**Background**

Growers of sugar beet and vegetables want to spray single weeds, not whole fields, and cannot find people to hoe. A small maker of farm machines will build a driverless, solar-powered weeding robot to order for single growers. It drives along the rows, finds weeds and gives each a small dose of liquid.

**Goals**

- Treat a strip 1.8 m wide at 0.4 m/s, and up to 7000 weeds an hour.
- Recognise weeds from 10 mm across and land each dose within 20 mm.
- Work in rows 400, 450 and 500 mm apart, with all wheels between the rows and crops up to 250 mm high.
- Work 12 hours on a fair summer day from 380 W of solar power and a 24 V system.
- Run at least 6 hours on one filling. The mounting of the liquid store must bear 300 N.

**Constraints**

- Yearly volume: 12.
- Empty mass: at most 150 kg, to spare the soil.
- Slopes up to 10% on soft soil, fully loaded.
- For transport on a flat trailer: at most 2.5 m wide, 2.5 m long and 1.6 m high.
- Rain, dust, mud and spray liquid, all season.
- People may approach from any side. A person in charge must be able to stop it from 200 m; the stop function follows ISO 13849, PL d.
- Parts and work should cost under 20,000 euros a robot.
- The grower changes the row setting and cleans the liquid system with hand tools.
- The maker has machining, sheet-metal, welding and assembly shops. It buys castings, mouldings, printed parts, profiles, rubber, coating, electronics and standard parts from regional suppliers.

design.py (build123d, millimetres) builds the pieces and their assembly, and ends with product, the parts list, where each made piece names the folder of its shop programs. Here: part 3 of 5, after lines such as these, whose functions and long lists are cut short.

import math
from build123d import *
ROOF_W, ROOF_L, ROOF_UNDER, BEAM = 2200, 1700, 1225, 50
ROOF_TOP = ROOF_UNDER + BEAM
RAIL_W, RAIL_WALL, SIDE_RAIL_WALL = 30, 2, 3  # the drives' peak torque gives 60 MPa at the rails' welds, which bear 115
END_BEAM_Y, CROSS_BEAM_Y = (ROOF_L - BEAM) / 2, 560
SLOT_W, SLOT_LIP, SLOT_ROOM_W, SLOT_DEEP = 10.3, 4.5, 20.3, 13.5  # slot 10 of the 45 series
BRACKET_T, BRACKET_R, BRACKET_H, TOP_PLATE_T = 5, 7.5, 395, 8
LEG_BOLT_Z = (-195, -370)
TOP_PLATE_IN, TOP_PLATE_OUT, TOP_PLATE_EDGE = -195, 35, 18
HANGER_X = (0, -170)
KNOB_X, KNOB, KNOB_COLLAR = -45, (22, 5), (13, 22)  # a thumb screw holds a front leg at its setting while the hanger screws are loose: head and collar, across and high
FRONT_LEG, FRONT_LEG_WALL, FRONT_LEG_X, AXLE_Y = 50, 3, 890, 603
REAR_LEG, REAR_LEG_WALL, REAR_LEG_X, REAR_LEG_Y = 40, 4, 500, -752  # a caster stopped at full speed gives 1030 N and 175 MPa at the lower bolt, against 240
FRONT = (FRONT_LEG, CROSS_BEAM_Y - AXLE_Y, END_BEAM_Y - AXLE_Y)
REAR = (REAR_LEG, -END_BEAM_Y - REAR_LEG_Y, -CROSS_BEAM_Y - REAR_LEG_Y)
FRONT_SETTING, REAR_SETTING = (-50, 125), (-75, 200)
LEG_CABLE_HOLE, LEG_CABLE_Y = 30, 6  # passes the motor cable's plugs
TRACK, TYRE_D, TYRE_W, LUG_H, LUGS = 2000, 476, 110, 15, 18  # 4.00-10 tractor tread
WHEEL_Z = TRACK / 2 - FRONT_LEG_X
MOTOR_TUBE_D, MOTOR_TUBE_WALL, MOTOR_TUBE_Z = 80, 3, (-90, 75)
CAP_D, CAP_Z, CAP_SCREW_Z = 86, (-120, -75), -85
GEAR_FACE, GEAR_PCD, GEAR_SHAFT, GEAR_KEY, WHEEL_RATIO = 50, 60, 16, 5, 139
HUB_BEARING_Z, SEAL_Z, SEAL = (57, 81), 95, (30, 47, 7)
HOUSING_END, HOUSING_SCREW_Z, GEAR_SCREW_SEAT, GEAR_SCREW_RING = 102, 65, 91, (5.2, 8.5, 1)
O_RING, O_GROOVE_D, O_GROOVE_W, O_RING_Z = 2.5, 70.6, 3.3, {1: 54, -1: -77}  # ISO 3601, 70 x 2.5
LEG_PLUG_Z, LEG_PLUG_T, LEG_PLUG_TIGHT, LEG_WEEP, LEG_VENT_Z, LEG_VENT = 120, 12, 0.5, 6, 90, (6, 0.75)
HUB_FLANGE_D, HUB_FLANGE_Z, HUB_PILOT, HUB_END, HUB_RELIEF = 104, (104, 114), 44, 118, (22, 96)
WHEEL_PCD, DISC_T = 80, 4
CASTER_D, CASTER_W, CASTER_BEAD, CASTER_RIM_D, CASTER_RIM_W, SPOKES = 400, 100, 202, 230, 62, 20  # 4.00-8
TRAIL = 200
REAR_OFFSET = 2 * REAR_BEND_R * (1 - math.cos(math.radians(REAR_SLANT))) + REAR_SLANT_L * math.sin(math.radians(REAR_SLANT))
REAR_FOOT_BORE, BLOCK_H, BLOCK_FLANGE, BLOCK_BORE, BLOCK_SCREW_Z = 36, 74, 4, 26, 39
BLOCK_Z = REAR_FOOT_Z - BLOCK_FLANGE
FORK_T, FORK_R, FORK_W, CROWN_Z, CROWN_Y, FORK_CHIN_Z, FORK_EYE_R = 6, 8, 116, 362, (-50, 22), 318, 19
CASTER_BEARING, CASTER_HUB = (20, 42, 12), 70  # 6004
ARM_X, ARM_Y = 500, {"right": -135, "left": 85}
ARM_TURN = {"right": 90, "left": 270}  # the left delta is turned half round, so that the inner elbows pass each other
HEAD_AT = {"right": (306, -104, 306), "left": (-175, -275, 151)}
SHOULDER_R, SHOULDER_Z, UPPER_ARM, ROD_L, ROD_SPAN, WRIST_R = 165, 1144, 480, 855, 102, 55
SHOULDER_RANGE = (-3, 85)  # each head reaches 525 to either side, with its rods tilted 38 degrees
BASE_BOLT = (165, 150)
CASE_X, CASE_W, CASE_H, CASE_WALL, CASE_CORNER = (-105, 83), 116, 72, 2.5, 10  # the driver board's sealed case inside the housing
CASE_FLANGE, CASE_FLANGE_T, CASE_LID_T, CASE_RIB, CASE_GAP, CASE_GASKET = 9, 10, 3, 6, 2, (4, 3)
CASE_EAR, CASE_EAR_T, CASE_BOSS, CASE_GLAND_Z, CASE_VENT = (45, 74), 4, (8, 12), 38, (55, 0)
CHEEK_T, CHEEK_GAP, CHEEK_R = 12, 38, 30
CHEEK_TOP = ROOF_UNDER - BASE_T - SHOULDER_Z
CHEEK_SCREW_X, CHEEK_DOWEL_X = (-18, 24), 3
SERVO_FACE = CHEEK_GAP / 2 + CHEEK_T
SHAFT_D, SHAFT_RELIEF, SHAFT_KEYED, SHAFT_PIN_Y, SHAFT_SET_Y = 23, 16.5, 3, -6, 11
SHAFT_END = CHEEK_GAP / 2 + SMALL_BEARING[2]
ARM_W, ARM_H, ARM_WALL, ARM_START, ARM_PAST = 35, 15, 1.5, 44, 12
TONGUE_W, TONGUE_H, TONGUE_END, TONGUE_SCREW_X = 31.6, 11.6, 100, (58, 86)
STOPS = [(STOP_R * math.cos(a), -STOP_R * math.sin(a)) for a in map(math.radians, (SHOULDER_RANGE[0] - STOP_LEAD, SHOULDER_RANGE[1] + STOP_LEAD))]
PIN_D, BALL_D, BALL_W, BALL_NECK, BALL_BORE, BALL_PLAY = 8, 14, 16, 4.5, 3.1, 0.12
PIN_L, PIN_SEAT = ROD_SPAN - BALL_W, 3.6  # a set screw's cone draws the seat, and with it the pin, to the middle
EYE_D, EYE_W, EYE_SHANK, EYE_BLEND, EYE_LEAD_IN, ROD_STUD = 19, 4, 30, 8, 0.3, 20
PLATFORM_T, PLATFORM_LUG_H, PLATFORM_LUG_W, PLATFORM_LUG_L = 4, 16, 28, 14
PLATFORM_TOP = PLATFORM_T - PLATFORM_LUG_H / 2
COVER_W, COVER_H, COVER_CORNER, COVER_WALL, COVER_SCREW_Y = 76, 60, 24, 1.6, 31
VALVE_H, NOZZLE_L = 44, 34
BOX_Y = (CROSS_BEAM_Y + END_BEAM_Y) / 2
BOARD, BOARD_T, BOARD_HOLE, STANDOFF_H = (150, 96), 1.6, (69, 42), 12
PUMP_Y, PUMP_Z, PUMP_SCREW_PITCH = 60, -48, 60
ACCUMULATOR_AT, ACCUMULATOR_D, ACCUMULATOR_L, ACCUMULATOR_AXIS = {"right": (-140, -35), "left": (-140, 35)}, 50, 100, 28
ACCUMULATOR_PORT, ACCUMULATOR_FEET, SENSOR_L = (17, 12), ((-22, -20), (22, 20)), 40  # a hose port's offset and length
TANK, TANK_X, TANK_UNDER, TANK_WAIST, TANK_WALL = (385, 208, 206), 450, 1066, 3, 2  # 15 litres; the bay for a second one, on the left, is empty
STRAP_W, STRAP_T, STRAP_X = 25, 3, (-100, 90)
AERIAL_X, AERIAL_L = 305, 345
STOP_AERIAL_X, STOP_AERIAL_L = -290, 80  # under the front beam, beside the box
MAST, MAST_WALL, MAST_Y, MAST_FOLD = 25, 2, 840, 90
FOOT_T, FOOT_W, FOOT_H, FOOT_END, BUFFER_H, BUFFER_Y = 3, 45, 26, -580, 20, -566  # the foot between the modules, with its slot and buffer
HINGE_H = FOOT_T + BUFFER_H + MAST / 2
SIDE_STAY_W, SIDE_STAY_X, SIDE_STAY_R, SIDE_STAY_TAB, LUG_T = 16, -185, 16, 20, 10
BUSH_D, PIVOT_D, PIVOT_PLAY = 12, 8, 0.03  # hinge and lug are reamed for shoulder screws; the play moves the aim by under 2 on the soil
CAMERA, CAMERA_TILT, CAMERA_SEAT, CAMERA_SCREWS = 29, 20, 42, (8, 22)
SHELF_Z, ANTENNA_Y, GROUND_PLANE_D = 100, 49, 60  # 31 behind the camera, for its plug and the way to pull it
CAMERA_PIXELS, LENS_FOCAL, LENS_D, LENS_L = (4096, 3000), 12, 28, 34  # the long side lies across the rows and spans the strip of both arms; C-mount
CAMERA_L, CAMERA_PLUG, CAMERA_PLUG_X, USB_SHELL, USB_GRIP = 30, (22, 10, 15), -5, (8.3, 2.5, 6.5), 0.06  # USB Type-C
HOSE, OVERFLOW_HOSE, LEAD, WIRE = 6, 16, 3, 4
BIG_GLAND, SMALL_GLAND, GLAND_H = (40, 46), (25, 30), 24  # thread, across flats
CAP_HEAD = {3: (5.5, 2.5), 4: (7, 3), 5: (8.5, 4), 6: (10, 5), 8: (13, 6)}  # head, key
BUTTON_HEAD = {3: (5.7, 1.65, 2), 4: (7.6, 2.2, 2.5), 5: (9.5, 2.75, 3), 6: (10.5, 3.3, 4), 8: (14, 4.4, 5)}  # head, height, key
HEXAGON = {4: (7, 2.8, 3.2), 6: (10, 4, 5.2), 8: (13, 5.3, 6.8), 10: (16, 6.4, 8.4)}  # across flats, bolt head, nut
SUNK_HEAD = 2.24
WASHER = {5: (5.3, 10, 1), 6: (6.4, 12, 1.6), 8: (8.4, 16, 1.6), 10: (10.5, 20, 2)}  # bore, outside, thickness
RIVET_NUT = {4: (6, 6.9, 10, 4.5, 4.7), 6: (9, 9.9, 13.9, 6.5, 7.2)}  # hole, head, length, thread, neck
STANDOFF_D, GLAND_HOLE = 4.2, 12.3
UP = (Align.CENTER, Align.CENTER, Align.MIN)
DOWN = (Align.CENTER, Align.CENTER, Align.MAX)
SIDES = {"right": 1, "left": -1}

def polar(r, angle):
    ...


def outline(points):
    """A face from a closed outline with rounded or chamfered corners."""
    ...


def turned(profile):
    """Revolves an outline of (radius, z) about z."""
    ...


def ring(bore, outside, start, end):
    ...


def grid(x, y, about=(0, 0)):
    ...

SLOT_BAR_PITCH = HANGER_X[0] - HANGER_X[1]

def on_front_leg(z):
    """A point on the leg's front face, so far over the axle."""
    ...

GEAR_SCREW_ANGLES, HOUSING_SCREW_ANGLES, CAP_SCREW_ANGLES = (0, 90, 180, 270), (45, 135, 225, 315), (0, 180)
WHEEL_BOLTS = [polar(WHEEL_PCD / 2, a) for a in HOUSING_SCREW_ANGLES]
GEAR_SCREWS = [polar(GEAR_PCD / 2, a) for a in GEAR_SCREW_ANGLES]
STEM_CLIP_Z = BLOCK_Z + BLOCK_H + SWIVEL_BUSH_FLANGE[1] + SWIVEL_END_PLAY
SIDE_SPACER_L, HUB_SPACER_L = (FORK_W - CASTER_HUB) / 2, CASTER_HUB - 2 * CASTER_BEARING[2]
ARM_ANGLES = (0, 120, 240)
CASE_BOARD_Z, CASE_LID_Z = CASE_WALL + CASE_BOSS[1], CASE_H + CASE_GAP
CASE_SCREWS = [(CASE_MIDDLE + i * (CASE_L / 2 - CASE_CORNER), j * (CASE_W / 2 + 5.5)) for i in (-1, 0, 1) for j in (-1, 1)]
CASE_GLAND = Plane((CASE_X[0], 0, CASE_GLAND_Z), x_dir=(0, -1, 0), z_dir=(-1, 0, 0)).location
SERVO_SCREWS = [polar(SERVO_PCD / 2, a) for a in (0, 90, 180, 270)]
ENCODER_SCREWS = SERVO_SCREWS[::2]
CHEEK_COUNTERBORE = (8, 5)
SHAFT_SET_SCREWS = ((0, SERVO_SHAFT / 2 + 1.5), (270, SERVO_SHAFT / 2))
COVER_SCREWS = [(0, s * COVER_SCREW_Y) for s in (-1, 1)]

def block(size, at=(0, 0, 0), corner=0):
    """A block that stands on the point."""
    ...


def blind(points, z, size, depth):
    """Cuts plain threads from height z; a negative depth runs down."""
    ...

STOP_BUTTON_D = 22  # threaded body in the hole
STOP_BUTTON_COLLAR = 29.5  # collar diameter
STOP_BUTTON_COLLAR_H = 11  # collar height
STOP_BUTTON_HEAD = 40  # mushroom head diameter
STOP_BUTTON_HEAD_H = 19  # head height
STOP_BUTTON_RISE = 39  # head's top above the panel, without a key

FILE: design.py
STOP_BUTTON_TRAVEL = 5  # travel to the latch
STOP_BUTTON_KEY_D = 0  # lock barrel in the head, 0 for twist release
STOP_BUTTON_PANEL = 2  # panel thickness that it is drawn for
STOP_BUTTON_MAX_PANEL = 5  # thickest panel
STOP_BUTTON_NUT = 29  # fixing ring diameter
STOP_BUTTON_NUT_H = 6  # fixing ring height
STOP_BUTTON_DEEP = 47  # depth behind the panel's front, without solder tabs
STOP_BUTTON_BLOCK_W = 10  # width of one contact block
STOP_BUTTON_BLOCK_L = 38  # length of the contact blocks
STOP_BUTTON_BLOCKS = 2  # contact blocks side by side
STOP_BUTTON_SCREW = 5.5  # head of a terminal screw, turned from behind (0: solder tabs)
STOP_BUTTON_TERM_W = 0  # solder tab's width (0: screw terminals)
STOP_BUTTON_TERM_T = 0  # solder tab's thickness
STOP_BUTTON_TERM_L = 0  # solder tab's length


def make_stop_button_body():
    with BuildPart() as body:
        Cylinder(STOP_BUTTON_COLLAR / 2, STOP_BUTTON_COLLAR_H, align=(Align.CENTER, Align.CENTER, Align.MIN))
        fillet(body.edges().group_by(Axis.Z)[-1], 1.2)
        Cylinder(STOP_BUTTON_D / 2, STOP_BUTTON_MAX_PANEL + STOP_BUTTON_NUT_H + 2, rotation=(180, 0, 0), align=(Align.CENTER, Align.CENTER, Align.MIN))
        with Locations((0, 0, STOP_BUTTON_COLLAR_H)):
            Cylinder(0.41 * STOP_BUTTON_D + 0.15, 2 * STOP_BUTTON_TRAVEL + 2, mode=Mode.SUBTRACT)  # the head's stem slides here
    return body.part


def make_stop_button_head():
    with BuildPart() as head:
        with Locations((0, 0, STOP_BUTTON_RISE - STOP_BUTTON_HEAD_H / 2)):
            Cylinder(STOP_BUTTON_HEAD / 2, STOP_BUTTON_HEAD_H)
        fillet(head.edges().group_by(Axis.Z)[-1], 0.5 * STOP_BUTTON_HEAD_H)
        fillet(head.edges().group_by(Axis.Z)[0], 1.5)
        with Locations((0, 0, STOP_BUTTON_COLLAR_H - 0.8)):
            Cylinder(0.41 * STOP_BUTTON_D, STOP_BUTTON_RISE - STOP_BUTTON_COLLAR_H - 2, align=(Align.CENTER, Align.CENTER, Align.MIN))
        if STOP_BUTTON_KEY_D:
            with Locations((0, 0, STOP_BUTTON_RISE - 1)):
                Cylinder(STOP_BUTTON_KEY_D / 2, 5, align=(Align.CENTER, Align.CENTER, Align.MIN))
            with Locations((0, 0, STOP_BUTTON_RISE + 4)):
                Box(2, 0.55 * STOP_BUTTON_KEY_D, 6, mode=Mode.SUBTRACT)  # keyway
        else:
            with BuildSketch(Plane.XY.offset(STOP_BUTTON_RISE)):  # arrows that show the way to turn
                for a in (0, 120, 240):
                    SlotArc(CenterArc((0, 0), 0.19 * STOP_BUTTON_HEAD, a, 60), 0.035 * STOP_BUTTON_HEAD)
                    with Locations(Location((0.19 * STOP_BUTTON_HEAD * math.cos(math.radians(a)), 0.19 * STOP_BUTTON_HEAD * math.sin(math.radians(a)), 0), (0, 0, a + 30))):
                        RegularPolygon(0.07 * STOP_BUTTON_HEAD, 3)
            extrude(amount=-0.7, mode=Mode.SUBTRACT)
    return head.part


def make_stop_button_nut():
    with BuildPart() as nut:
        with Locations((0, 0, -STOP_BUTTON_PANEL - STOP_BUTTON_NUT_H / 2)):
            Cylinder(STOP_BUTTON_NUT / 2, STOP_BUTTON_NUT_H)
            with PolarLocations(STOP_BUTTON_NUT / 2, 12):
                Cylinder(0.05 * STOP_BUTTON_NUT, STOP_BUTTON_NUT_H, mode=Mode.SUBTRACT)
            Cylinder(STOP_BUTTON_D / 2, STOP_BUTTON_NUT_H, mode=Mode.SUBTRACT)
    return nut.part


def make_stop_button_contacts():
    top = -STOP_BUTTON_MAX_PANEL - STOP_BUTTON_NUT_H - 2
    with BuildPart() as contacts:
        with Locations((0, 0, top - 3)):
            Box(STOP_BUTTON_COLLAR, STOP_BUTTON_COLLAR, 6)  # coupling on the body's end
        fillet(contacts.edges().filter_by(Axis.Z), 2)
        with Locations((0, 0, (top - 6 - STOP_BUTTON_DEEP) / 2)):
            with GridLocations(STOP_BUTTON_BLOCK_W, 0, STOP_BUTTON_BLOCKS, 1):
                Box(STOP_BUTTON_BLOCK_W - 0.3, STOP_BUTTON_BLOCK_L, STOP_BUTTON_DEEP + top - 6)
        if STOP_BUTTON_SCREW:
            with GridLocations(STOP_BUTTON_BLOCK_W, STOP_BUTTON_BLOCK_L, STOP_BUTTON_BLOCKS, 2):
                with Locations((0, 0, 8 - STOP_BUTTON_DEEP)):
                    Box(4.5, 12, 4.5, mode=Mode.SUBTRACT)  # the wire goes in at the block's end
            with GridLocations(STOP_BUTTON_BLOCK_W, STOP_BUTTON_BLOCK_L - 10, STOP_BUTTON_BLOCKS, 2):
                with Locations((0, 0, -STOP_BUTTON_DEEP)):
                    Cylinder(STOP_BUTTON_SCREW / 2 + 0.5, 6, mode=Mode.SUBTRACT)
                with Locations((0, 0, 2.2 - STOP_BUTTON_DEEP)):
                    Cylinder(STOP_BUTTON_SCREW / 2, 2.4)  # terminal screw, sunk
                with Locations((0, 0, 1 - STOP_BUTTON_DEEP)):
                    Box(STOP_BUTTON_SCREW, 1, 1.6, mode=Mode.SUBTRACT)
        else:
            with Locations((0, 0, -STOP_BUTTON_DEEP - STOP_BUTTON_TERM_L / 2)):
                with GridLocations(STOP_BUTTON_BLOCK_W, STOP_BUTTON_BLOCK_L - 1.6 * STOP_BUTTON_TERM_W, STOP_BUTTON_BLOCKS, 2):
                    Box(STOP_BUTTON_TERM_W, STOP_BUTTON_TERM_T, STOP_BUTTON_TERM_L)
    return contacts.part


SWITCH_W, SWITCH_DEEP = 46, 45


def make_main_switch_plate():
    with BuildPart() as plate:
        add(block((SWITCH_W + 2, SWITCH_W + 2, 5), corner=4))
        add(turned([(0, -13), (STOP_BUTTON_D / 2, -13, -0.5), (STOP_BUTTON_D / 2, 0), (20, 0), (20, 12, 1.5), (0, 12)]))
    return plate.part


def make_main_switch_handle():
    with BuildPart() as handle:
        add(turned([(0, 12), (17, 12), (17, 17, 1.5), (0, 17)]))
        add(block((9, 40, 15), (0, 0, 17), 4))
        with Locations((0, 11, 25)):
            Cylinder(3.5, 12, rotation=(0, 90, 0), mode=Mode.SUBTRACT)  # for a padlock
    return handle.part


def make_main_switch_contacts():
    return block((SWITCH_W, SWITCH_W, SWITCH_DEEP - 13), (0, 0, -SWITCH_DEEP), 5)


PUMP_AXIS, PUMP_HEAD = 24, -56
PUMP_FEET = [(s * PUMP_SCREW_PITCH / 2, 0) for s in (-1, 1)]


def make_pump():
    """Its foot lies on z = 0 and its axis along x; both ports point down -y from the head."""
    with BuildPart() as pump:
        add(block((PUMP_SCREW_PITCH + 14, 22, 9), corner=3))
        add(Plane((0, 0, PUMP_AXIS), z_dir=(1, 0, 0)) * turned([(0, PUMP_HEAD - 14), (21, PUMP_HEAD - 14, 3), (21, PUMP_HEAD + 14), (18, PUMP_HEAD + 14), (18, 44, 3), (0, 44)]))
        with Locations(*[(PUMP_HEAD, -24, PUMP_AXIS + s * 10) for s in (-1, 1)]):
            Cylinder(4.5, 20, rotation=(90, 0, 0))
        blind(PUMP_FEET, 0, 4, 8)
    return pump.part


def make_left_pump():
    return make_pump().mirror(Plane.YZ)


ACCUMULATOR_HEAD = Plane((ACCUMULATOR_L / 2, 0, ACCUMULATOR_AXIS), x_dir=(0, 1, 0), z_dir=(1, 0, 0)).location
ACCUMULATOR_PORTS = [(s * ACCUMULATOR_PORT[0], 0) for s in (1, -1)]  # in, out


def make_accumulator():
    """Its foot lies on z = 0. The liquid passes through its head, between two hose ports and by the sensor's; the gas valve is at the other end."""
    # The bladder and its gas are left solid
    r, length = ACCUMULATOR_D / 2, ACCUMULATOR_L
    with BuildPart() as vessel:
        add(turned([(0, 0), (r, 0, 2), (r, -length, 12), (4, -length), (4, -length - 10, 1), (0, -length - 10)]))
        with Locations(*ACCUMULATOR_PORTS):
            Cylinder(5, ACCUMULATOR_PORT[1], align=UP)
        blind(ACCUMULATOR_PORTS, ACCUMULATOR_PORT[1], HOSE, -ACCUMULATOR_PORT[1] - 10)
        blind([(0, 0)], 0, 10, -10)
        blind([(0, 0)], -10, ACCUMULATOR_D - 8, -8)
    with BuildPart() as accumulator:
        add(ACCUMULATOR_HEAD * vessel.part)
        add(block((PUMP_SCREW_PITCH, ACCUMULATOR_D, 9), corner=3))
        blind(ACCUMULATOR_FEET, 0, 4, 8)
    return accumulator.part


def make_pressure_sensor():
    with BuildPart() as sensor:
        add(turned([(0, -9), (5, -9, -0.5), (5, 0), (8, 0), (8, SENSOR_L - 8, 2), (3, SENSOR_L - 8), (3, SENSOR_L), (0, SENSOR_L)]))
        add(hexagon(17, 0, 8))
    return sensor.part


TANK_NECK_Z, TANK_BOSS = 108, 4
TANK_OUTLET, TANK_LEVEL, TANK_OVERFLOW = (61, 14), (-60, 30), (-45, 194)  # y and z of the ports in its ends


def tank_body(inset):
    length, width, height = (size - 2 * inset for size in TANK)
    with BuildPart() as body:
        with Locations((0, 0, TANK[2] / 2)):
            Box(length, width, height)
        fillet(body.edges(), 26 - inset)
        for x in STRAP_X:  # waists for the straps
            with BuildSketch(Plane.YZ.offset(x)):
                with Locations((0, TANK[2] / 2)):
                    Rectangle(width + 2, height + 2)
                    RectangleRounded(width - 2 * TANK_WAIST, height - 2 * TANK_WAIST, 26 - TANK_WAIST - inset, mode=Mode.SUBTRACT)
            extrude(amount=STRAP_W / 2 + 1 + inset, both=True, mode=Mode.SUBTRACT)
    return body.part


def make_tank():
    """Lies on its side, with neck and handle outboard, outlet and level switch low inboard, and the overflow at the top."""
    length = TANK[0]
    ports = ((Plane((length / 2 + 24, 0, TANK_NECK_Z), z_dir=(1, 0, 0)), 25.5, 22, 26), (Plane((-length / 2 - TANK_BOSS, *TANK_OUTLET), z_dir=(-1, 0, 0)), 11, 6, 22),
             (Plane((-length / 2 - TANK_BOSS, *TANK_LEVEL), z_dir=(-1, 0, 0)), 11, 6, 12), (Plane((length / 2 + TANK_BOSS, *TANK_OVERFLOW), z_dir=(1, 0, 0)), 14, 10, 34))
    with BuildPart() as tank:
        add(tank_body(0))
        add(tank_body(TANK_WALL), mode=Mode.SUBTRACT)
        with BuildSketch(Plane.XY.offset(40)):
            with Locations((length / 2, 0)):
                RectangleRounded(90, 150, 24)
                RectangleRounded(56, 116, 10, mode=Mode.SUBTRACT)
                Rectangle(2 * length, 152, align=(Align.MAX, Align.CENTER), mode=Mode.SUBTRACT)
        extrude(amount=20)
        for face, outside, bore, deep in ports:
            with Locations(face):
                Cylinder(outside, deep, align=DOWN)
                Cylinder(bore, deep, align=DOWN, mode=Mode.SUBTRACT)
    return tank.part


def make_tank_cap():
    with BuildPart() as cap:
        add(turned([(25.5, -18), (29, -18), (29, 3, 2), (8, 3), (8, 16, -1), (0, 16), (0, 0), (25.5, 0)]))  # the coupling is drawn shut
        with Locations((0, 0, -18)):
            with PolarLocations(29, 12):
                Cylinder(1.5, 18, align=UP)
    return cap.part


COCK_Z, COCK_OUT, COCK_DRAIN = 20, 22, 30


def make_tank_cock():
    """Its stud seals on z = 0. The lever sets it to the strainer (-y), to the drain (-x) or shut; it is drawn open to the strainer."""
    to_strainer, to_drain = Plane((0, 0, COCK_Z), z_dir=(0, -1, 0)), Plane((0, 0, COCK_Z), z_dir=(-1, 0, 0))
    with BuildPart() as cock:
        add(turned([(0, -12), (6, -12), (6, 0), (9, 0), (9, COCK_Z), (4, COCK_Z), (4, COCK_Z + 13), (0, COCK_Z + 13)]))
        add(block((22, 22, 22), (0, 0, COCK_Z - 11), 3))
        add(to_strainer * turned([(0, 0), (9.5, 0), (9.5, COCK_OUT, -0.5), (0, COCK_OUT)]))
        add(to_drain * turned([(0, 0), (4.5, 0), (4.5, COCK_DRAIN - 6), (5.3, COCK_DRAIN - 6), (4, COCK_DRAIN), (0, COCK_DRAIN)]))
        add(block((9, 34, 4), (0, -11, COCK_Z + 13), 4))
        add(turned([(0, -12), (3, -12), (3, COCK_Z + 3), (0, COCK_Z + 3)]), mode=Mode.SUBTRACT)
        add(to_strainer * turned([(0, 0), (2.5, 0), (2.5, COCK_OUT - 13), (6, COCK_OUT - 13), (6, COCK_OUT), (0, COCK_OUT)]), mode=Mode.SUBTRACT)
        add(to_drain * turned([(0, 7), (3, 7), (3, COCK_DRAIN), (0, COCK_DRAIN)]), mode=Mode.SUBTRACT)
    return cock.part


OVERFLOW_Z, OVERFLOW_BARB = 13, 34


def make_overflow_valve():
    """Its stud seals on z = 0 and its barb points to -x."""
    # The flaps that keep it shut against sloshing are left out
    barb = Plane((0, 0, OVERFLOW_Z), z_dir=(-1, 0, 0))
    with BuildPart() as valve:
        add(turned([(0, -12), (10, -12), (10, 0), (13, 0), (13, 2 * OVERFLOW_Z, 3), (0, 2 * OVERFLOW_Z)]))
        add(barb * turned([(0, 0), (7, 0), (7, OVERFLOW_BARB - 6), (7.5, OVERFLOW_BARB - 6), (6.8, OVERFLOW_BARB), (0, OVERFLOW_BARB)]))
        add(turned([(0, -12), (8, -12), (8, 2 * OVERFLOW_Z - 4), (0, 2 * OVERFLOW_Z - 4)]), mode=Mode.SUBTRACT)
        add(barb * turned([(0, 0), (6, 0), (6, OVERFLOW_BARB), (0, OVERFLOW_BARB)]), mode=Mode.SUBTRACT)
    return valve.part


LEVEL_SWITCH_H = 10


def make_level_switch():
    with BuildPart() as switch:
        add(turned([(0, -17), (4, -13), (4, -10), (6, -10), (6, 0), (5, 0), (5, LEVEL_SWITCH_H, 1), (0, LEVEL_SWITCH_H)]))
        add(hexagon(17, 0, 6))
    return switch.part


def make_strainer():
    return turned([(2, -12), (6, -12), (6, 0), (11, 0, -1), (11, 16, -2), (6, 16), (6, 24, -0.5), (3, 24), (3, 16), (2, 16)])


TEE_STEM, TEE_ARM = 11, 18


def make_hose_tee():
    """Its M6 stud seals on z = 0, and its two ports lie along y."""
    run = Plane((0, 0, TEE_STEM), z_dir=(0, 1, 0))
    with BuildPart() as tee:
        add(turned([(0, -6), (3, -6), (3, 0), (4.5, 0), (4.5, TEE_STEM), (0, TEE_STEM)]))
        add(hexagon(10, 0, 4))
        add(run * turned([(0, -TEE_ARM), (5.5, -TEE_ARM, -0.5), (5.5, TEE_ARM, -0.5), (0, TEE_ARM)]))
        add(turned([(0, -6), (1.6, -6), (1.6, TEE_STEM), (0, TEE_STEM)]), mode=Mode.SUBTRACT)
        with Locations(run):
            Cylinder(HOSE / 2, 2 * TEE_ARM, mode=Mode.SUBTRACT)
    return tee.part


def make_aerial():
    """Hangs from its M6 stud."""
    return turned([(0, 11), (3, 11, -0.5), (3, 0), (9, 0), (9, -14, -2), (4.5, -16), (4.5, 110 - AERIAL_L), (10, 8 - AERIAL_L), (13, 6 - AERIAL_L), (13, -AERIAL_L), (0, -AERIAL_L)])


def make_radio_stop_aerial():
    """A stub that hangs from its M6 stud."""
    return turned([(0, 11), (3, 11, -0.5), (3, 0), (9, 0), (9, -14, -2), (4.5, -16), (4.5, -STOP_AERIAL_L, 3), (0, -STOP_AERIAL_L)])


def make_camera():
    with BuildPart() as camera:
        add(block((CAMERA, CAMERA, CAMERA_L), corner=2))
        width, height, depth = USB_SHELL
        add(block((width, height - USB_GRIP, depth), (0, 0, CAMERA_L - depth), 1.2), mode=Mode.SUBTRACT)
        add(turned([(0, 0), (LENS_D / 2, 0), (LENS_D / 2, -LENS_L), (LENS_D / 2 - 2, -LENS_L), (LENS_D / 2 - 3, 3 - LENS_L), (0, 2 - LENS_L)]))
        with Locations(*[(CAMERA / 2, 0, z) for z in CAMERA_SCREWS]):
            Cylinder(1.5, 12, rotation=(0, 90, 0), mode=Mode.SUBTRACT)
    return camera.part


def make_camera_plug():
    """Its lead leaves toward -x."""
    with BuildPart() as plug:
        add(block(CAMERA_PLUG, (CAMERA_PLUG_X, 0, 0), 2))
        add(block(USB_SHELL, (0, 0, -USB_SHELL[2]), 1.2))
    return plug.part


def make_satellite_antenna():
    """The patch on its metal ground plane, which also screens it from the camera."""
    with BuildPart() as antenna:
        Cylinder(GROUND_PLANE_D / 2, 1, align=UP)
        add(block((28, 28, 11), corner=5))
    return antenna.part


def make_mast_buffer():
    return turned([(0, -10), (2, -10, -0.4), (2, 0), (7.5, 0), (7.5, BUFFER_H, 2), (0, BUFFER_H)])


def make_grommet(hole, panel, bore):
    inner, neck, lip = bore / 2 + 0.1, hole / 2, hole / 2 + 2
    return turned([(inner, 1.5), (lip, 1.5, 0.7), (lip, 0), (neck, 0), (neck, -panel), (neck + 0.8, -panel), (neck, -panel - 2), (inner, -panel - 2)])


def make_gland(size, ways):
    # The split of its two halves and the slits of its insert are left out
    d, flats = size
    with BuildPart() as gland:
        add(hexagon(flats, 0, 7))
        add(turned([(0, -12), (d / 2, -12, -0.8), (d / 2, 7), (flats / 2 - 1, 7), (flats / 2 - 1, GLAND_H, 4), (0, GLAND_H)]))
        with Locations((0, 0, -12)):
            Cylinder(0.4 * d, 12, align=UP, mode=Mode.SUBTRACT)
        for u, v, bore in ways.values():
            with Locations((u, v)):
                Cylinder(bore / 2 + 0.05, 2 * GLAND_H, mode=Mode.SUBTRACT)
    return gland.part


def make_cable_tie(width, height, corner, bundle):
    """Drawn round a bar of that section and the bundle that lies on its +x side."""
    loop = lambda out: outline([(-width / 2 - out, -height / 2 - out, corner + out), (width / 2 + bundle + out, -height / 2 - out, 3 + out),
                                (width / 2 + bundle + out, height / 2 + out, 3 + out), (-width / 2 - out, height / 2 + out, corner + out)])
    with BuildPart() as tie:
        with BuildSketch():
            add(loop(1))
            with Locations((width / 2 + bundle + 2.2, 0)):
                RectangleRounded(3.6, 5, 0.6)
            add(loop(0), mode=Mode.SUBTRACT)
        extrude(amount=1.25, both=True)
    return tie.part


def make_vent():
    return turned([(3, -9), (6, -9), (6, 0), (8.5, 0), (8.5, 5, 2), (0, 5), (0, 2), (3, 2)])


# ================================================================ Standard parts
def hexagon(flats, start, end):
    """A hexagon prism with chamfered corners."""
    with BuildPart() as part:
        with BuildSketch(Plane.XY.offset(start)):
            RegularPolygon(flats / 2, 6, major_radius=False)
        extrude(amount=end - start)
        add(turned([(0, start), (0.585 * flats, start, -0.07 * flats), (0.585 * flats, end, -0.07 * flats), (0, end)]), mode=Mode.INTERSECT)
    return part.part


def socket_screw(size, length, head, key, top, deep):
    with BuildPart() as screw:
        add(turned([(0, -length), (size / 2, -length, -min(0.12 * size, 0.6)), *head, (0, top)]))
        with BuildSketch(Plane.XY.offset(top)):
            RegularPolygon(key / 2, 6, major_radius=False)
        extrude(amount=-deep, mode=Mode.SUBTRACT)
    return screw.part


def make_cap_screw(size, length):
    head, key = CAP_HEAD[size]
    return socket_screw(size, length, [(size / 2, 0), (head / 2, 0), (head / 2, size, -0.1 * size)], key, size, 0.55 * size)


def make_button_screw(size, length):
    head, height, key = BUTTON_HEAD[size]
    return socket_screw(size, length, [(size / 2, 0), (head / 2, 0), (head / 2, 0.15 * height), (0.42 * head, 0.6 * height, 0.35 * head), (0.7 * key, height)], key, height, 0.6 * height)


def make_sunk_screw(size, length):
    head = SUNK_HEAD * size
    return socket_screw(size, length, [(size / 2, (size - head) / 2), (head / 2, 0)], BUTTON_HEAD[size][2], 0, 0.44 * size)


def make_set_screw(size, length):
    return socket_screw(size, length, [(size / 2, 0)], size / 2, 0, 0.45 * size)


CONE_TIP = 0.4


def make_cone_screw(size, length):
    with BuildPart() as screw:
        add(turned([(0, -length), (CONE_TIP, -length), (size / 2, size / 2 - CONE_TIP - length), (size / 2, 0), (0, 0)]))
        with BuildSketch():
            RegularPolygon(size / 4, 6, major_radius=False)
        extrude(amount=-0.45 * size, mode=Mode.SUBTRACT)
    return screw.part


SHOULDER_THREAD, HINGE_SHOULDER, LUG_SHOULDER = 11, 50, 16


def make_shoulder_screw(length):
    r = (PIVOT_D - PIVOT_PLAY) / 2
    return socket_screw(6, length + SHOULDER_THREAD, [(3, -length), (r, -length, -0.3), (r, 0), (6.5, 0), (6.5, 5.5, -0.6)], 4, 5.5, 3.3)


THUMB_SCREW_L = 20


def make_thumb_screw():
    (head, high), (collar, neck) = KNOB, KNOB_COLLAR
    with BuildPart() as screw:
        add(turned([(0, -THUMB_SCREW_L), (4, -THUMB_SCREW_L, -0.6), (4, 0), (collar / 2, 0), (collar / 2, neck, 3), (head / 2, neck, -0.5), (head / 2, neck + high, 1.5), (0, neck + high)]))
        with Locations((0, 0, neck)):
            with PolarLocations(head / 2 + 0.3, 20):
                Cylinder(0.9, high, align=UP, mode=Mode.SUBTRACT)
    return screw.part


def make_tapping_screw(length):
    with BuildPart() as screw:
        add(turned([(0, -length), (0.3, -length), (1.45, 2.3 - length), (1.45, 0), (2.75, 0), (2.75, 2.4, 1), (0, 2.4)]))
        with Locations((0, 0, 2.4)):
            Box(3, 0.7, 2.4, mode=Mode.SUBTRACT)
            Box(0.7, 3, 2.4, mode=Mode.SUBTRACT)
    return screw.part


def make_hexagon_bolt(size, length):
    with BuildPart() as bolt:
        add(hexagon(HEXAGON[size][0], 0, HEXAGON[size][1]))
        add(turned([(0, -length), (size / 2, -length, -0.6), (size / 2, 0), (0, 0)]))
    return bolt.part


def make_nut(size, flats, height, collar=0):
    with BuildPart() as nut:
        add(hexagon(flats, 0, height))
        if collar:
            add(turned([(0, height), (0.47 * flats, height), (0.4 * flats, height + collar), (0, height + collar)]))
        Cylinder(size / 2, 4 * height, mode=Mode.SUBTRACT)
    return nut.part


def make_lock_nut(size):
    return make_nut(size, HEXAGON[size][0], HEXAGON[size][2], max(1.8, 0.3 * size))


def make_washer(bore, outside, thickness):
    return ring(bore, outside, 0, thickness)


def make_rivet_nut(size):
    # Swelled to its hole; the collar that folds out behind the wall is left out
    hole, head, length, threaded, neck = RIVET_NUT[size]
    return turned([(neck / 2, 0), (head / 2, 0), (hole / 2, (hole - head) / 2), (hole / 2, -length, -0.4), (size / 2, -length), (size / 2, threaded - length), (neck / 2, threaded - length)])


def make_wing_nut():
    with BuildPart() as nut:
        add(turned([(0, 0), (6, 0), (4.8, 7.8), (0, 7.8)]))
        with BuildSketch(Plane.XZ):
            for s in (-1, 1):
                add(outline([(s * 4, 2.7), (s * 5.6, 2.7), (s * 11.4, 7.2), (s * 15, 13.8), (s * 10.2, 15.6), (s * 4, 7.8)]))
        extrude(amount=1.2, both=True)
        Cylinder(3, 30, mode=Mode.SUBTRACT)
    return nut.part


HAMMER = (9.8, 19.5, 6, 2.5)  # width, length, head, neck


def make_hammer_nut(size):
    """Drawn turned and tight: its shoulders lie on z = 0 and the slot runs along x."""
    width, length, head, neck = HAMMER
    with BuildPart() as nut:
        for long, amount in ((length, -head), (width, neck)):
            with BuildSketch() as plan:
                Rectangle(width, long)
                fillet([v for v in plan.vertices() if v.X * v.Y > 0], 0.48 * width)  # two corners are round, so that it can turn one way
            extrude(amount=amount)
        Cylinder(size / 2, 4 * head, mode=Mode.SUBTRACT)
    return nut.part


def make_inner_ring(bore, outside, width):
    return ring(bore, bore + 0.32 * (outside - bore), 0, width)


def make_outer_ring(bore, outside, width):
    """With the balls and both seals, which lie 0.3 below the faces."""
    inner, lip = (bore + 0.32 * (outside - bore)) / 2 + 0.03, (outside - 0.23 * (outside - bore)) / 2
    return turned([(inner, 0.3), (lip, 0.3), (lip, 0), (outside / 2, 0), (outside / 2, width), (lip, width), (lip, width - 0.3), (inner, width - 0.3)])


def make_circlip(groove):
    with BuildPart() as clip:
        with BuildSketch():
            with Locations((-0.5, 0)):
                Circle(groove / 2 + 2.2)
            with Locations((groove / 2 + 1.9, 2.6), (groove / 2 + 1.9, -2.6)):
                Circle(2)
                Circle(1, mode=Mode.SUBTRACT)
            Circle(groove / 2, mode=Mode.SUBTRACT)
            with Locations((groove / 2, 0)):
                Rectangle(10, 1.4, mode=Mode.SUBTRACT)
        extrude(amount=1.2)
    return clip.part


def make_dowel(d, length):
    return turned([(0, 0), (d / 2, 0, -0.4), (d / 2, length, -0.4), (0, length)])


def make_spring_pin(d, length):
    return turned([(d / 2 - 1, -length / 2), (d / 2, -length / 2, -0.4), (d / 2, length / 2, -0.4), (d / 2 - 1, length / 2)])


def make_blind_standoff():
    # Its hexagon head, which the press sinks flush into the sheet, is left out
    return turned([(0, 0), (STANDOFF_D / 2, 0), (STANDOFF_D / 2, STANDOFF_H), (1.5, STANDOFF_H), (1.5, STANDOFF_H - 5), (0, STANDOFF_H - 5)])


def make_clinch_stud():
    return make_dowel(4, 12)


def make_pillar(height):
    with BuildPart() as pillar:
        add(hexagon(8, 0, height))
        blind([(0, 0)], 0, 4, 12)
        blind([(0, 0)], height, 4, -12)
    return pillar.part


# ================================================================ Assembly: each function places its copies and returns its steps
places, bodies, joins, joints, loops, stops, drives, tools, wheels, flows, order = {}, {"frame": []}, [], [], [], [], [], [], [], [], []
X, Y, Z = Vector(1, 0, 0), Vector(0, 1, 0), Vector(0, 0, 1)
FLIP = Rot(180, 0, 0)


def put(piece, place, body):
    places.setdefault(piece, []).append(place)
    bodies.setdefault(body, []).append(copy := f"{piece}-{len(places[piece])}")
    return copy


def place_of(copy):
    piece, _, number = copy.rpartition("-")
    return places[piece][int(number) - 1]


def copies(piece, shape):
    return [place * shape for place in places[piece]]


def point(place, *at):
    return list((place * Pos(*at)).position)


def way(place, direction):
    return list((place * Pos(direction)).position - place.position)


def toward(at, direction):
    return Plane(at, z_dir=direction).location


def step(what, direction=None, travel=40):
    what = [what] if isinstance(what, str) else list(what)
    return {"put": what} if direction is None else {"put": what, "from": list(direction), "travel": travel}


def driven_in(what, travel=30):
    """Steps for screws, nuts and pins, each of which comes along its own z."""
    sets = {}
    for copy in what:
        sets.setdefault(tuple(round(v, 6) + 0.0 for v in way(place_of(copy), Z)), []).append(copy)
    return [step(some, direction, travel) for direction, some in sets.items()]


def screws(piece, spots, body, travel=30):
    return driven_in([put(piece, spot, body) for spot in spots], travel)


def group(name, steps):
    order.append({"group": name, "steps": steps})
    return "@" + name


def join(how, first, *others):
    joins.extend([first, other, how] for other in others)


def hinge(name, on, moves, place, axis, **more):
    joints.append({"name": name, "type": "hinge", "on": on, "moves": moves, "at": list(place.position), "axis": way(place, axis), **more})


def bearing(kind, place, housing, shaft, seat=None, journal=None):
    """Both rings of a bearing; housing and shaft are bodies, seat and journal the copies in and on which a ring is tight."""
    rings = [put(f"Bearing {kind} outer", place, housing), put(f"Bearing {kind} inner", place, shaft)]
    joins.extend([one, tight, "press"] for one, tight in zip(rings, (seat, journal)) if tight)
    return rings


def hammer_nuts(size, spots, body):
    """Each spot lies on a beam's face over its slot, with z pointing out. The nut goes in lengthwise and is turned a quarter."""
    steps = []
    for spot in spots:
        nut = put(f"Hammer nut M{size}", spot * Pos(0, 0, -SLOT_LIP), body)
        steps.append({**step(nut, way(spot, Z), 20), "turn": {"at": list(spot.position), "axis": way(spot, Z), "angle": 90}})
    return steps


def under_beam(x, y):
    return Pos(x, y, ROOF_UNDER) * FLIP


HINGE = Pos(0, MAST_Y, ROOF_TOP + HINGE_H)
BEAM_Y = (-END_BEAM_Y, -CROSS_BEAM_Y, CROSS_BEAM_Y, END_BEAM_Y)


def leg_of(end, side):
    x, y = (FRONT_LEG_X, AXLE_Y) if end == "front" else (REAR_LEG_X, REAR_LEG_Y)
    return Pos(SIDES[side] * x, y, ROOF_UNDER)


def hangers(end, side, y):
    return [under_beam(leg_of(end, side).position.X + SIDES[side] * x, y) for x in HANGER_X]


def build_roof():
    """The frame is TIG-welded in a jig, then powder-coated with its slots masked."""
    beams = [put("Beam", Pos(0, y, ROOF_UNDER + BEAM / 2), "frame") for y in BEAM_Y]
    lines = [(side, s * ARM_X + k * BASE_BOLT[1]) for side, s in SIDES.items() for k in (-1, 1)]
    inner = [put(f"{side.title()} inner rail", Pos(x, 0, ROOF_UNDER + BEAM / 2), "frame") for side, x in lines]
    rear = [put("Rear rail", Pos(x, -BOX_Y, ROOF_UNDER + BEAM / 2), "frame") for _, x in lines]
    for long, short in zip(inner, rear):
        join("weld", long, *beams[1:3])
        join("weld", short, *beams[:2])
    rails = [put("Side rail", Pos(s * (ROOF_W - RAIL_W) / 2, 0, ROOF_UNDER + BEAM / 2), "frame") for s in (1, -1)]
    steps = [step(beams[1]), step(inner, Y), step(beams[2], Y), step(rear, -Y), step(beams[0], -Y), step(rails[0], X), step(beams[3], Y), step(rails[1], -X)]
    for rail in rails:
        join("weld", rail, *beams)
    foot, lug = put("Mast foot", HINGE, "frame"), put("Stay lug", HINGE * Pos(SIDE_STAY_X, 0, 0), "frame")
    join("weld", foot, *beams[2:])
    join("weld", lug, beams[3])
    steps.append(step([foot, lug], Z))
    plugs = []
    for rail in rails:
        for s in (1, -1):
            plugs.append(put("Rail plug", place_of(rail) * Pos(0, s * ROOF_L / 2, 0) * Rot(-90 * s, 0, 0), "frame"))
            join("press", plugs[-1], rail)
    return steps + driven_in(plugs, 20)


def rivet_nuts(size, spots, tubes, body):
    nuts = [put(f"Rivet nut M{size}", spot, body) for spot in spots]
    joins.extend([nut, tube, "crimp"] for nut, tube in zip(nuts, tubes))
    return driven_in(nuts, 20)


def leg_sleeves(end, at, inside, body):
    return screws(f"{end} leg sleeve", [at * toward((0, inside, z), -Y) for z in LEG_BOLT_Z], body, 55)

def build_bracket(end, side, sizes, at, leg, setting):
    """Welds the bracket, bolts the leg group into it, and returns the steps that hang it under the beams."""
    size, behind, ahead = sizes
    s, body = SIDES[side], f"{side} {end} leg"
    plate = put(f"{end.title()} top plate", at * Pos(0, 0, -TOP_PLATE_T / 2) * Rot(0, 0 if s > 0 else 180, 0), body)
    bracket, strut = (put(f"{side.title()} {end} {part}", at, body) for part in ("bracket", "strut"))
    join("weld", plate, bracket, strut)
    join("weld", bracket, strut)
    steps = [step(plate), step(bracket, -Z), step(strut, Y)]
    if end == "front":
        steps.append(step(put("Leg grommet", at * Pos(0, LEG_CABLE_Y, 0), body), Z, 10))
    steps.append(step(leg, -Z, BRACKET_H + 10))
    steps += screws(f"{end.title()} leg bolt", [at * toward((0, -size / 2 - BRACKET_T, z), -Y) for z in LEG_BOLT_Z], body, 80)
    steps += screws("Lock nut M8", [at * toward((0, size / 2, z), Y) for z in LEG_BOLT_Z], body, 20)
    spots = [spot for y in (behind, ahead) for spot in hangers(end, side, at.position.Y + y)]
    hang = []
    for inner in spots[1::2]:  # each slot bar goes up through the window in the middle of its beam, and slides out to the leg
        bar = inner * Pos(s * SLOT_BAR_PITCH / 2, 0, -SLOT_LIP) * Rot(0, 0, 90 - 90 * s)
        hang.append({"put": [put("Slot bar", bar, body)], "path": [[-bar.position.X, 0, 0], [0, 0, -20]]})
    hang.append(step(group(body, steps), -Z, 30))
    hang += screws("Hanger screw", [spot * Pos(0, 0, TOP_PLATE_T) for spot in spots], body, 20)
    if end == "front":
        hang += screws("Thumb screw", [at * Pos(s * KNOB_X, ahead, -TOP_PLATE_T) * FLIP], body, 25)
    name, beam = f"{side} {end} row setting", "Beam-4" if end == "front" else "Beam-1"
    joints.append({"name": name, "type": "slide", "on": "frame", "moves": body, "at": list(at.position), "axis": [s, 0, 0], "range": list(setting), "holds_by": [plate, beam]})
    for limit, edge in zip(setting, (TOP_PLATE_IN - CAP_HEAD[8][0] / 2, TOP_PLATE_OUT + CAP_HEAD[8][0] / 2)):
        spot = under_beam(at.position.X + s * (limit + edge), place_of(beam).position.Y)
        hang += hammer_nuts(8, [spot], "frame") + screws("Row stop screw", [spot], "frame", 20)
        stops.append({"joint": name, "at": limit, "between": [plate, hang[-1]["put"][0]]})
    return hang


def axle_of(side):
    s = SIDES[side]
    return Plane((s * FRONT_LEG_X, AXLE_Y, TYRE_D / 2), x_dir=(0, s, 0), z_dir=(s, 0, 0)).location


def build_front_leg(side):
    at, axle, body, wheel = leg_of("front", side), axle_of(side), f"{side} front leg", f"{side} wheel"
    out, along = Vector(way(axle, Z)), lambda z: axle * Pos(0, 0, z)
    housing, hub = put("Bearing housing", axle, body), put("Wheel hub", axle, wheel)
    bearings = [bearing("6005", along(z), body, wheel, housing, hub) for z in HUB_BEARING_Z]
    seal = put("Hub seal", along(SEAL_Z), body)
    join("press", seal, housing)
    gearmotor = [put("Wheel gearbox", axle, body), put("Wheel motor", axle, body), put("Wheel brake", axle, body), put("Wheel gear shaft", axle, wheel), put("Release switch", axle, body)]
    steps = [step(housing), step(bearings[1], out, 30), step(seal, out, 15), step(hub, out, 60), step(bearings[0], -out, 30),
             step(put("Circlip 25", along(HUB_BEARING_Z[0] - 1.2) * Rot(0, 0, 180), wheel), -out, 15), step(gearmotor, -out, 50)]
    for piece, under in (("Sealing ring M5", 0), ("Gearbox screw", GEAR_SCREW_RING[2])):
        steps += screws(piece, [axle * Pos(*p, GEAR_SCREW_SEAT + under) for p in GEAR_SCREWS], body, 80)
    steps.append(step(put("O-ring", along(O_RING_Z[1]), body), -out, 180))
    cap = group(f"{side} motor cap", [step(put("Motor cap", axle, body)), step(put("O-ring", along(O_RING_Z[-1]), body), out, 10)])
    cartridge = group(f"{side} drive cartridge", steps)

    leg, tube = put("Front leg", at, body), put("Motor tube", axle, body)
    join("weld", leg, tube)
    outward = lambda d, a, z: axle * toward((*polar(d / 2, a), z), (*polar(1, a), 0))
    plug = put("Leg plug", at * Pos(0, 0, on_front_leg(LEG_PLUG_Z)[2]), body)
    join("press", plug, leg)
    steps = [step(leg), step(tube, -Z), step(plug, Z, 870), *screws("Leg vent", [at * toward(on_front_leg(LEG_VENT_Z), Y)], body, 15),
             *leg_sleeves("Front", at, FRONT_LEG / 2 - FRONT_LEG_WALL, body), step(cartridge, out, 200)]
    steps += screws("Housing screw", [outward(MOTOR_TUBE_D, a, HOUSING_SCREW_Z) for a in HOUSING_SCREW_ANGLES], body, 15)
    steps += [step(cap, -out, 50), *screws("Button screw M3x6", [outward(CAP_D, a, CAP_SCREW_Z) for a in CAP_SCREW_ANGLES], body, 15)]
    tyre = put("Drive tyre", Plane(point(axle, 0, 0, WHEEL_Z), x_dir=Y, z_dir=-X).location, wheel)
    steps.append(step([put("Drive rim", along(WHEEL_Z), wheel), tyre], out, 80))
    for piece, under in (("Washer M10", 0), ("Wheel bolt", WASHER[10][2])):
        steps += screws(piece, [axle * Pos(*p, HUB_FLANGE_Z[1] + DISC_T + under) for p in WHEEL_BOLTS], wheel)
    steps += screws("Hub plug", [along(HUB_END)], wheel, 15)
    join("press", steps[-1]["put"][0], hub)
    hang = build_bracket("front", side, FRONT, at, group(f"{side} driven leg", steps), FRONT_SETTING)
    hinge(wheel, body, wheel, Pos(point(axle, 0, 0, WHEEL_Z)), X)
    # 0.48 N m at 3000 rpm, through 139:1 at 75%, gives 50 N m at 21.6 rpm, or 0.54 m/s; 160 kg on a 10% slope, rolling at 0.15, asks 47 N m, and 57 to start
    drives.append({"joint": wheel, "by": [gearmotor[0], gearmotor[3]], "rated": 50, "peak": 80, "speed": round(3000 / WHEEL_RATIO * 6), "brake": True})
    wheels.append([wheel, tyre])
    return hang


def build_rear_leg(side):
    s, body, swivel, wheel = SIDES[side], f"{side} rear leg", f"{side} caster fork", f"{side} caster wheel"
    at, soil = leg_of("rear", side), Pos(s * REAR_LEG_X, REAR_LEG_Y - REAR_OFFSET, 0)
    centre = soil * Pos(0, -TRAIL, CASTER_D / 2) * Rot(0, 90, 0)
    along = lambda z: centre * Pos(0, 0, z)
    rim, tyre, axle = put("Caster rim", centre, wheel), put("Caster tyre", centre, wheel), put("Caster axle", centre, swivel)
    bearings = [bearing("6004", along(z), wheel, swivel, seat=rim) for z in (HUB_SPACER_L / 2, -CASTER_HUB / 2)]
    steps = [step([rim, tyre]), step(bearings[0], X, 20), step(put("Hub spacer", along(-HUB_SPACER_L / 2), swivel), -X, 70), step(bearings[1], -X, 20), step(axle, X, 110),
             step(put("Side spacer", along(CASTER_HUB / 2), swivel), X, 30), step(put("Side spacer", along(-FORK_W / 2), swivel), -X, 30)]
    running = group(wheel, steps)

    fork, stem, block = put("Caster fork", soil, swivel), put("Caster stem", soil, swivel), put("Swivel block", soil * Pos(0, 0, BLOCK_Z), body)
    join("weld", fork, stem)
    bushes = [put("Swivel bush", soil * place, body) for place in (Pos(0, 0, BLOCK_Z), Pos(0, 0, BLOCK_Z + BLOCK_H) * FLIP)]
    join("press", block, *bushes)
    head = group(f"{side} swivel block", [step(block), step(bushes[0], -Z, 25), step(bushes[1], Z, 25)])
    steps = [step(fork), step(stem, Z, 15), step(head, Z, 90), step(put("Circlip 25", soil * Pos(0, 0, STEM_CLIP_Z) * Rot(0, 0, 45), swivel), Z, 15), step(running, -Y, 250)]
    for piece, under in (("Washer M8", 0), ("Axle screw", WASHER[8][2])):
        steps += screws(piece, [centre * toward((0, 0, k * (FORK_W / 2 + FORK_T + under)), Z * k) for k in (1, -1)], swivel)
    caster = group(f"{side} caster", steps)

    steps = [step(put("Rear leg", at, body)), *leg_sleeves("Rear", at, REAR_LEG / 2 - REAR_LEG_WALL, body), step(caster, -Z, 90)]
    for piece, under in (("Washer M5", 0), ("Block screw", WASHER[5][2])):
        steps += screws(piece, [soil * toward((k * (REAR_LEG / 2 + under), 0, BLOCK_Z + BLOCK_SCREW_Z), X * k) for k in (1, -1)], body, 15)
    hang = build_bracket("rear", side, REAR, at, group(f"{side} caster leg", steps), REAR_SETTING)
    hinge(f"{side} caster swivel", body, swivel, soil * Pos(0, 0, BLOCK_Z), Z)
    hinge(wheel, swivel, wheel, centre, Z)
    wheels.append([wheel, tyre])
    return hang


def delta_of(side):
    return Pos(SIDES[side] * ARM_X, ARM_Y[side], SHOULDER_Z) * Rot(0, 0, ARM_TURN[side])


def head_of(side, at=None):
    return Pos(at or HEAD_AT[side]) * Rot(0, 0, ARM_TURN[side])


def shoulder_of(side, k):
    return delta_of(side) * Rot(0, 0, ARM_ANGLES[k]) * Pos(SHOULDER_R, 0, 0)


def wrist_of(side, k, at=None):
    return head_of(side, at) * Rot(0, 0, ARM_ANGLES[k]) * Pos(WRIST_R, 0, 0)


def swing_of(side, k, at=None):
    """The upper arm's angle below level that puts the head in its place."""
    reach = (shoulder_of(side, k).inverse() * wrist_of(side, k, at)).position
    near = (reach.length**2 + UPPER_ARM**2 - ROD_L**2) / (2 * UPPER_ARM)
    return math.degrees(math.atan2(-reach.Z, reach.X) - math.acos(near / math.hypot(reach.X, reach.Z)))


def arm_of(side, k):
    return shoulder_of(side, k) * Rot(0, swing_of(side, k), 0)


def rod_of(side, k, s):
    """From the elbow's ball along z to the wrist's, with y as near the cross pins as it can lie."""
    elbow, wrist = Vector(point(arm_of(side, k), UPPER_ARM, s * ROD_SPAN / 2, 0)), Vector(point(wrist_of(side, k), 0, s * ROD_SPAN / 2, 0))
    return Plane(elbow, x_dir=Vector(way(shoulder_of(side, k), Y)).cross(wrist - elbow), z_dir=wrist - elbow).location


def cross_pin(place, piece, length, body):
    """The pin lies along the place's y, and its set screw comes from x."""
    tip = PIN_D / 2 - PIN_SEAT / 2 + CONE_TIP
    return [step(put("Cross pin", place * Rot(90, 0, 0), body), way(place, Y), 70), *screws(piece, [place * toward((tip + length, 0, 0), X)], body, 15)]


def build_shoulder(side, k):
    """The drive of one upper arm, built on the bench between its two cheeks."""
    at, arm, body, name = shoulder_of(side, k), arm_of(side, k), f"{side} arm {k + 1}", f"{side} shoulder {k + 1}"
    across, axial = Vector(way(at, Y)), lambda place, y: place * Pos(0, y, 0) * Rot(-90, 0, 0)
    keyed = axial(arm, 0) * Rot(0, 0, 180)  # the key lies on the side away from the arm
    hub, shaft, tube = put("Arm hub", arm, body), put("Shoulder shaft", keyed, body), put("Upper arm", arm, body)
    pin, magnet = put("Spring pin", arm * Pos(0, SHAFT_PIN_Y, 0), body), put("Encoder magnet", axial(arm, -SHAFT_END) * FLIP, body)
    join("press", pin, hub, shaft)
    join("glue", magnet, shaft)
    steps = [step(hub), step(shaft, across, 50), *driven_in([pin], 45), step(tube, way(arm, X), 65)]
    # A jig holds the elbow's hole in line with the shaft while these screws clamp the tube to its tongue.
    steps += screws("Button screw M5x12", [arm * Pos(x, 0, -ARM_H / 2) * FLIP for x in TONGUE_SCREW_X], body, 20)
    for y, s in ((CHEEK_GAP / 2, 1), (-SHAFT_END, -1)):  # pressed on by their inner rings
        steps.append(step(bearing("6804", axial(at, y), "frame", body, journal=shaft), across * s, 15))
    swinging = group(body, steps)

    flat = lambda s: at * Pos(0, s * CHEEK_GAP / 2, 0) * Rot(90, 0, 0)
    servo_cheek, encoder_cheek = put("Servo cheek", flat(1), "frame"), put("Encoder cheek", flat(-1), "frame")
    sunk = lambda s, spots: [flat(s) * toward((*p, -s * CHEEK_COUNTERBORE[1]), Z * s) for p in spots]
    steps = [step(encoder_cheek), step(put("Encoder", axial(at, -SERVO_FACE) * FLIP, "frame"), -across, 15)]
    far_side = group(f"{name} encoder side", steps + screws("Cap screw M4x12", sunk(-1, ENCODER_SCREWS), "frame", 20))

    servo = [put(piece, axial(at, SERVO_FACE) * FLIP, "frame") for piece in ("Servo gearbox", "Servo motor")] + [put("Servo shaft", axial(arm, SERVO_FACE) * Rot(0, 180, 0), body)]
    steps = [step(servo_cheek), step(servo, across, 35), *screws("Cap screw M4x12", sunk(1, SERVO_SCREWS), "frame", 20), step(swinging, -across, 35), step(magnet, -across, 15)]
    steps += screws("Shaft set screw", [keyed * toward((*polar(tip + 5, a), SHAFT_SET_Y), (*polar(1, a), 0)) for a, tip in SHAFT_SET_SCREWS], body, 15)
    for x, z in STOPS:
        stop, sleeve = (put(piece, axial(at * Pos(x, 0, z), 0), "frame") for piece in ("Stop pin", "Stop sleeve"))
        steps += [step(stop, -across, 45), step(sleeve, -across, 45)]
    stop_screws = lambda s: screws("Button screw M5x20", [at * toward((x, s * SERVO_FACE, z), Y * s) for x, z in STOPS], "frame", 25)
    steps += [*stop_screws(1), step(far_side, -across, 20), *stop_screws(-1)]
    for s, cheek in ((1, servo_cheek), (-1, encoder_cheek)):
        dowel = put("Dowel", at * Pos(CHEEK_DOWEL_X, s * (CHEEK_GAP + CHEEK_T) / 2, CHEEK_TOP - 6), "frame")
        join("press", dowel, cheek)
        steps += driven_in([dowel], 15)
    swing = swing_of(side, k)
    hinge(name, "frame", body, at, Y, range=[round(limit - swing, 1) for limit in SHOULDER_RANGE])
    # 0.26 N m through 26:1 at 80% gives 5.4 N m; holding asks up to 4.0, and crossing the strip in 0.8 s asks 4.8 at 185 degrees a second
    drives.append({"joint": name, "by": [servo[0], servo[2]], "rated": 5, "peak": 15, "speed": 300, "brake": True})
    return group(name, steps)


def build_head(side):
    at, body = head_of(side), f"{side} head"
    steps = [step(put("Platform", at, body))]
    for k in range(len(ARM_ANGLES)):
        steps += cross_pin(wrist_of(side, k) * Rot(0, -90, 0), "Wrist set screw", 6, body)
    under = at * Pos(0, 0, -PLATFORM_LUG_H / 2)
    nozzle = put("Nozzle", under, body)
    steps += [step(put("Valve", at * Pos(0, 0, PLATFORM_TOP), body), Z, 20), step(nozzle, -Z, 20), step(put("Head cover", at * Pos(0, 0, PLATFORM_TOP), body), Z, 80)]
    steps += screws("Tapping screw", [under * Pos(*p, 0) * FLIP for p in COVER_SCREWS], body, 20)
    tools.append({"on": nozzle, "at": point(under, 0, 0, -NOZZLE_L), "payload_kg": 0.1})
    # From 120 above a weed the nozzle's cone wets a spot 40 across.
    flows.append({"of": "water", "bar": 3, "in": point(at, 0, 0, PLATFORM_TOP + COVER_H + 5), "out": point(under, 0, 0, 4 - NOZZLE_L), "bore": 0.6})
    return group(body, steps)


def build_rod(side, k, s):
    """Each eye is screwed tight on the stud of its insert, which is then bonded in a jig that sets the rod's length and turns both eyes into one plane.
    The first rod of a delta carries the head; the others close loops."""
    at, body, arm, head = rod_of(side, k, s), f"{side} rod {k + 1}{'ab'[s < 0]}", f"{side} arm {k + 1}", f"{side} head"
    tube, spots = put("Rod tube", at, body), []
    steps = [step(tube)]
    for end, pin, carrier in ((at, arm_of(side, k) * Pos(UPPER_ARM, 0, 0), arm), (at * Pos(0, 0, ROD_L) * FLIP, wrist_of(side, k), head)):
        insert = put("Rod insert", end * Pos(0, 0, EYE_SHANK), body)
        join("glue", insert, tube)
        name = f"{body} end at {carrier}"
        ball, sleeve = (put(piece, pin * Pos(0, s * ROD_SPAN / 2, 0), carrier) for piece in ("Rod ball", "Ball sleeve"))
        join("press", ball, sleeve)
        fitting = [step(insert), *screws("Rod stud", [end * Pos(0, 0, EYE_SHANK - ROD_STUD / 2) * FLIP], body, 15), step(put("Rod eye", end, body), way(end, -Z), 15),
                   step(ball, way(end, Y), 15), step(sleeve, way(pin, Y), 25)]
        steps.append(step(group(name, fitting), way(end, -Z), 25))
        spots.append((pin * toward((0, s * (ROD_SPAN + BALL_W) / 2, 0), Y * s), carrier))
    ball = {"type": "ball", "axis": way(at, Y)}
    joints.append({"name": f"{body} elbow", **ball, "on": arm, "moves": body, "at": list(at.position)})
    if k == 0 and s > 0:
        joints.append({"name": f"{side} wrist", **ball, "on": body, "moves": head, "at": point(at, 0, 0, ROD_L)})
    else:
        loops.append({"between": [body, head], **ball, "at": point(at, 0, 0, ROD_L)})
    return [step(group(body, steps), way(shoulder_of(side, k), Y * s), 10), *driven_in([put("Eye screw", *spot) for spot in spots], 27)]


def case_of(side):
    return delta_of(side) * Pos(0, 0, CHEEK_TOP) * FLIP


def gland(piece, size, place, wall):
    """A gland on the outside of a wall, and its nut behind."""
    return screws(piece, [place], "frame", 15) + screws(f"Gland nut M{size[0]}", [place * Pos(0, 0, -wall) * FLIP], "frame", 12)


def build_case(side):
    at = case_of(side)
    board, lid_at = at * Pos(0, 0, CASE_BOARD_Z), at * Pos(0, 0, CASE_LID_Z)
    steps = [step(put("Board case", at, "frame")), *gland("Case gland", BIG_GLAND, at * CASE_GLAND, CASE_WALL), step(put("Driver board", board, "frame"), -Z, 70)]
    steps += screws("Tapping screw", [board * Pos(*p, BOARD_T) for p in grid(*BOARD_HOLE)], "frame", 20)
    lid, gasket = put("Case lid", lid_at, "frame"), put("Case gasket", lid_at, "frame")
    join("glue", gasket, lid)
    closing = [step(lid), step(gasket, Z, 10), *screws("Vent", [lid_at * Pos(*CASE_VENT, CASE_LID_T)], "frame", 15), *screws("Gland nut", [lid_at * Pos(*CASE_VENT, 0) * FLIP], "frame", 15)]
    return [step(group(f"{side} board case", steps), -Z, 110), *screws("Button screw M4x10", [at * Pos(*p, CASE_EAR_T) for p in grid(*CASE_EAR)], "frame", 15),
            step(group(f"{side} case lid", closing), -Z, 40), *screws("Tapping screw", [lid_at * Pos(*p, CASE_LID_T) for p in CASE_SCREWS], "frame", 20)]
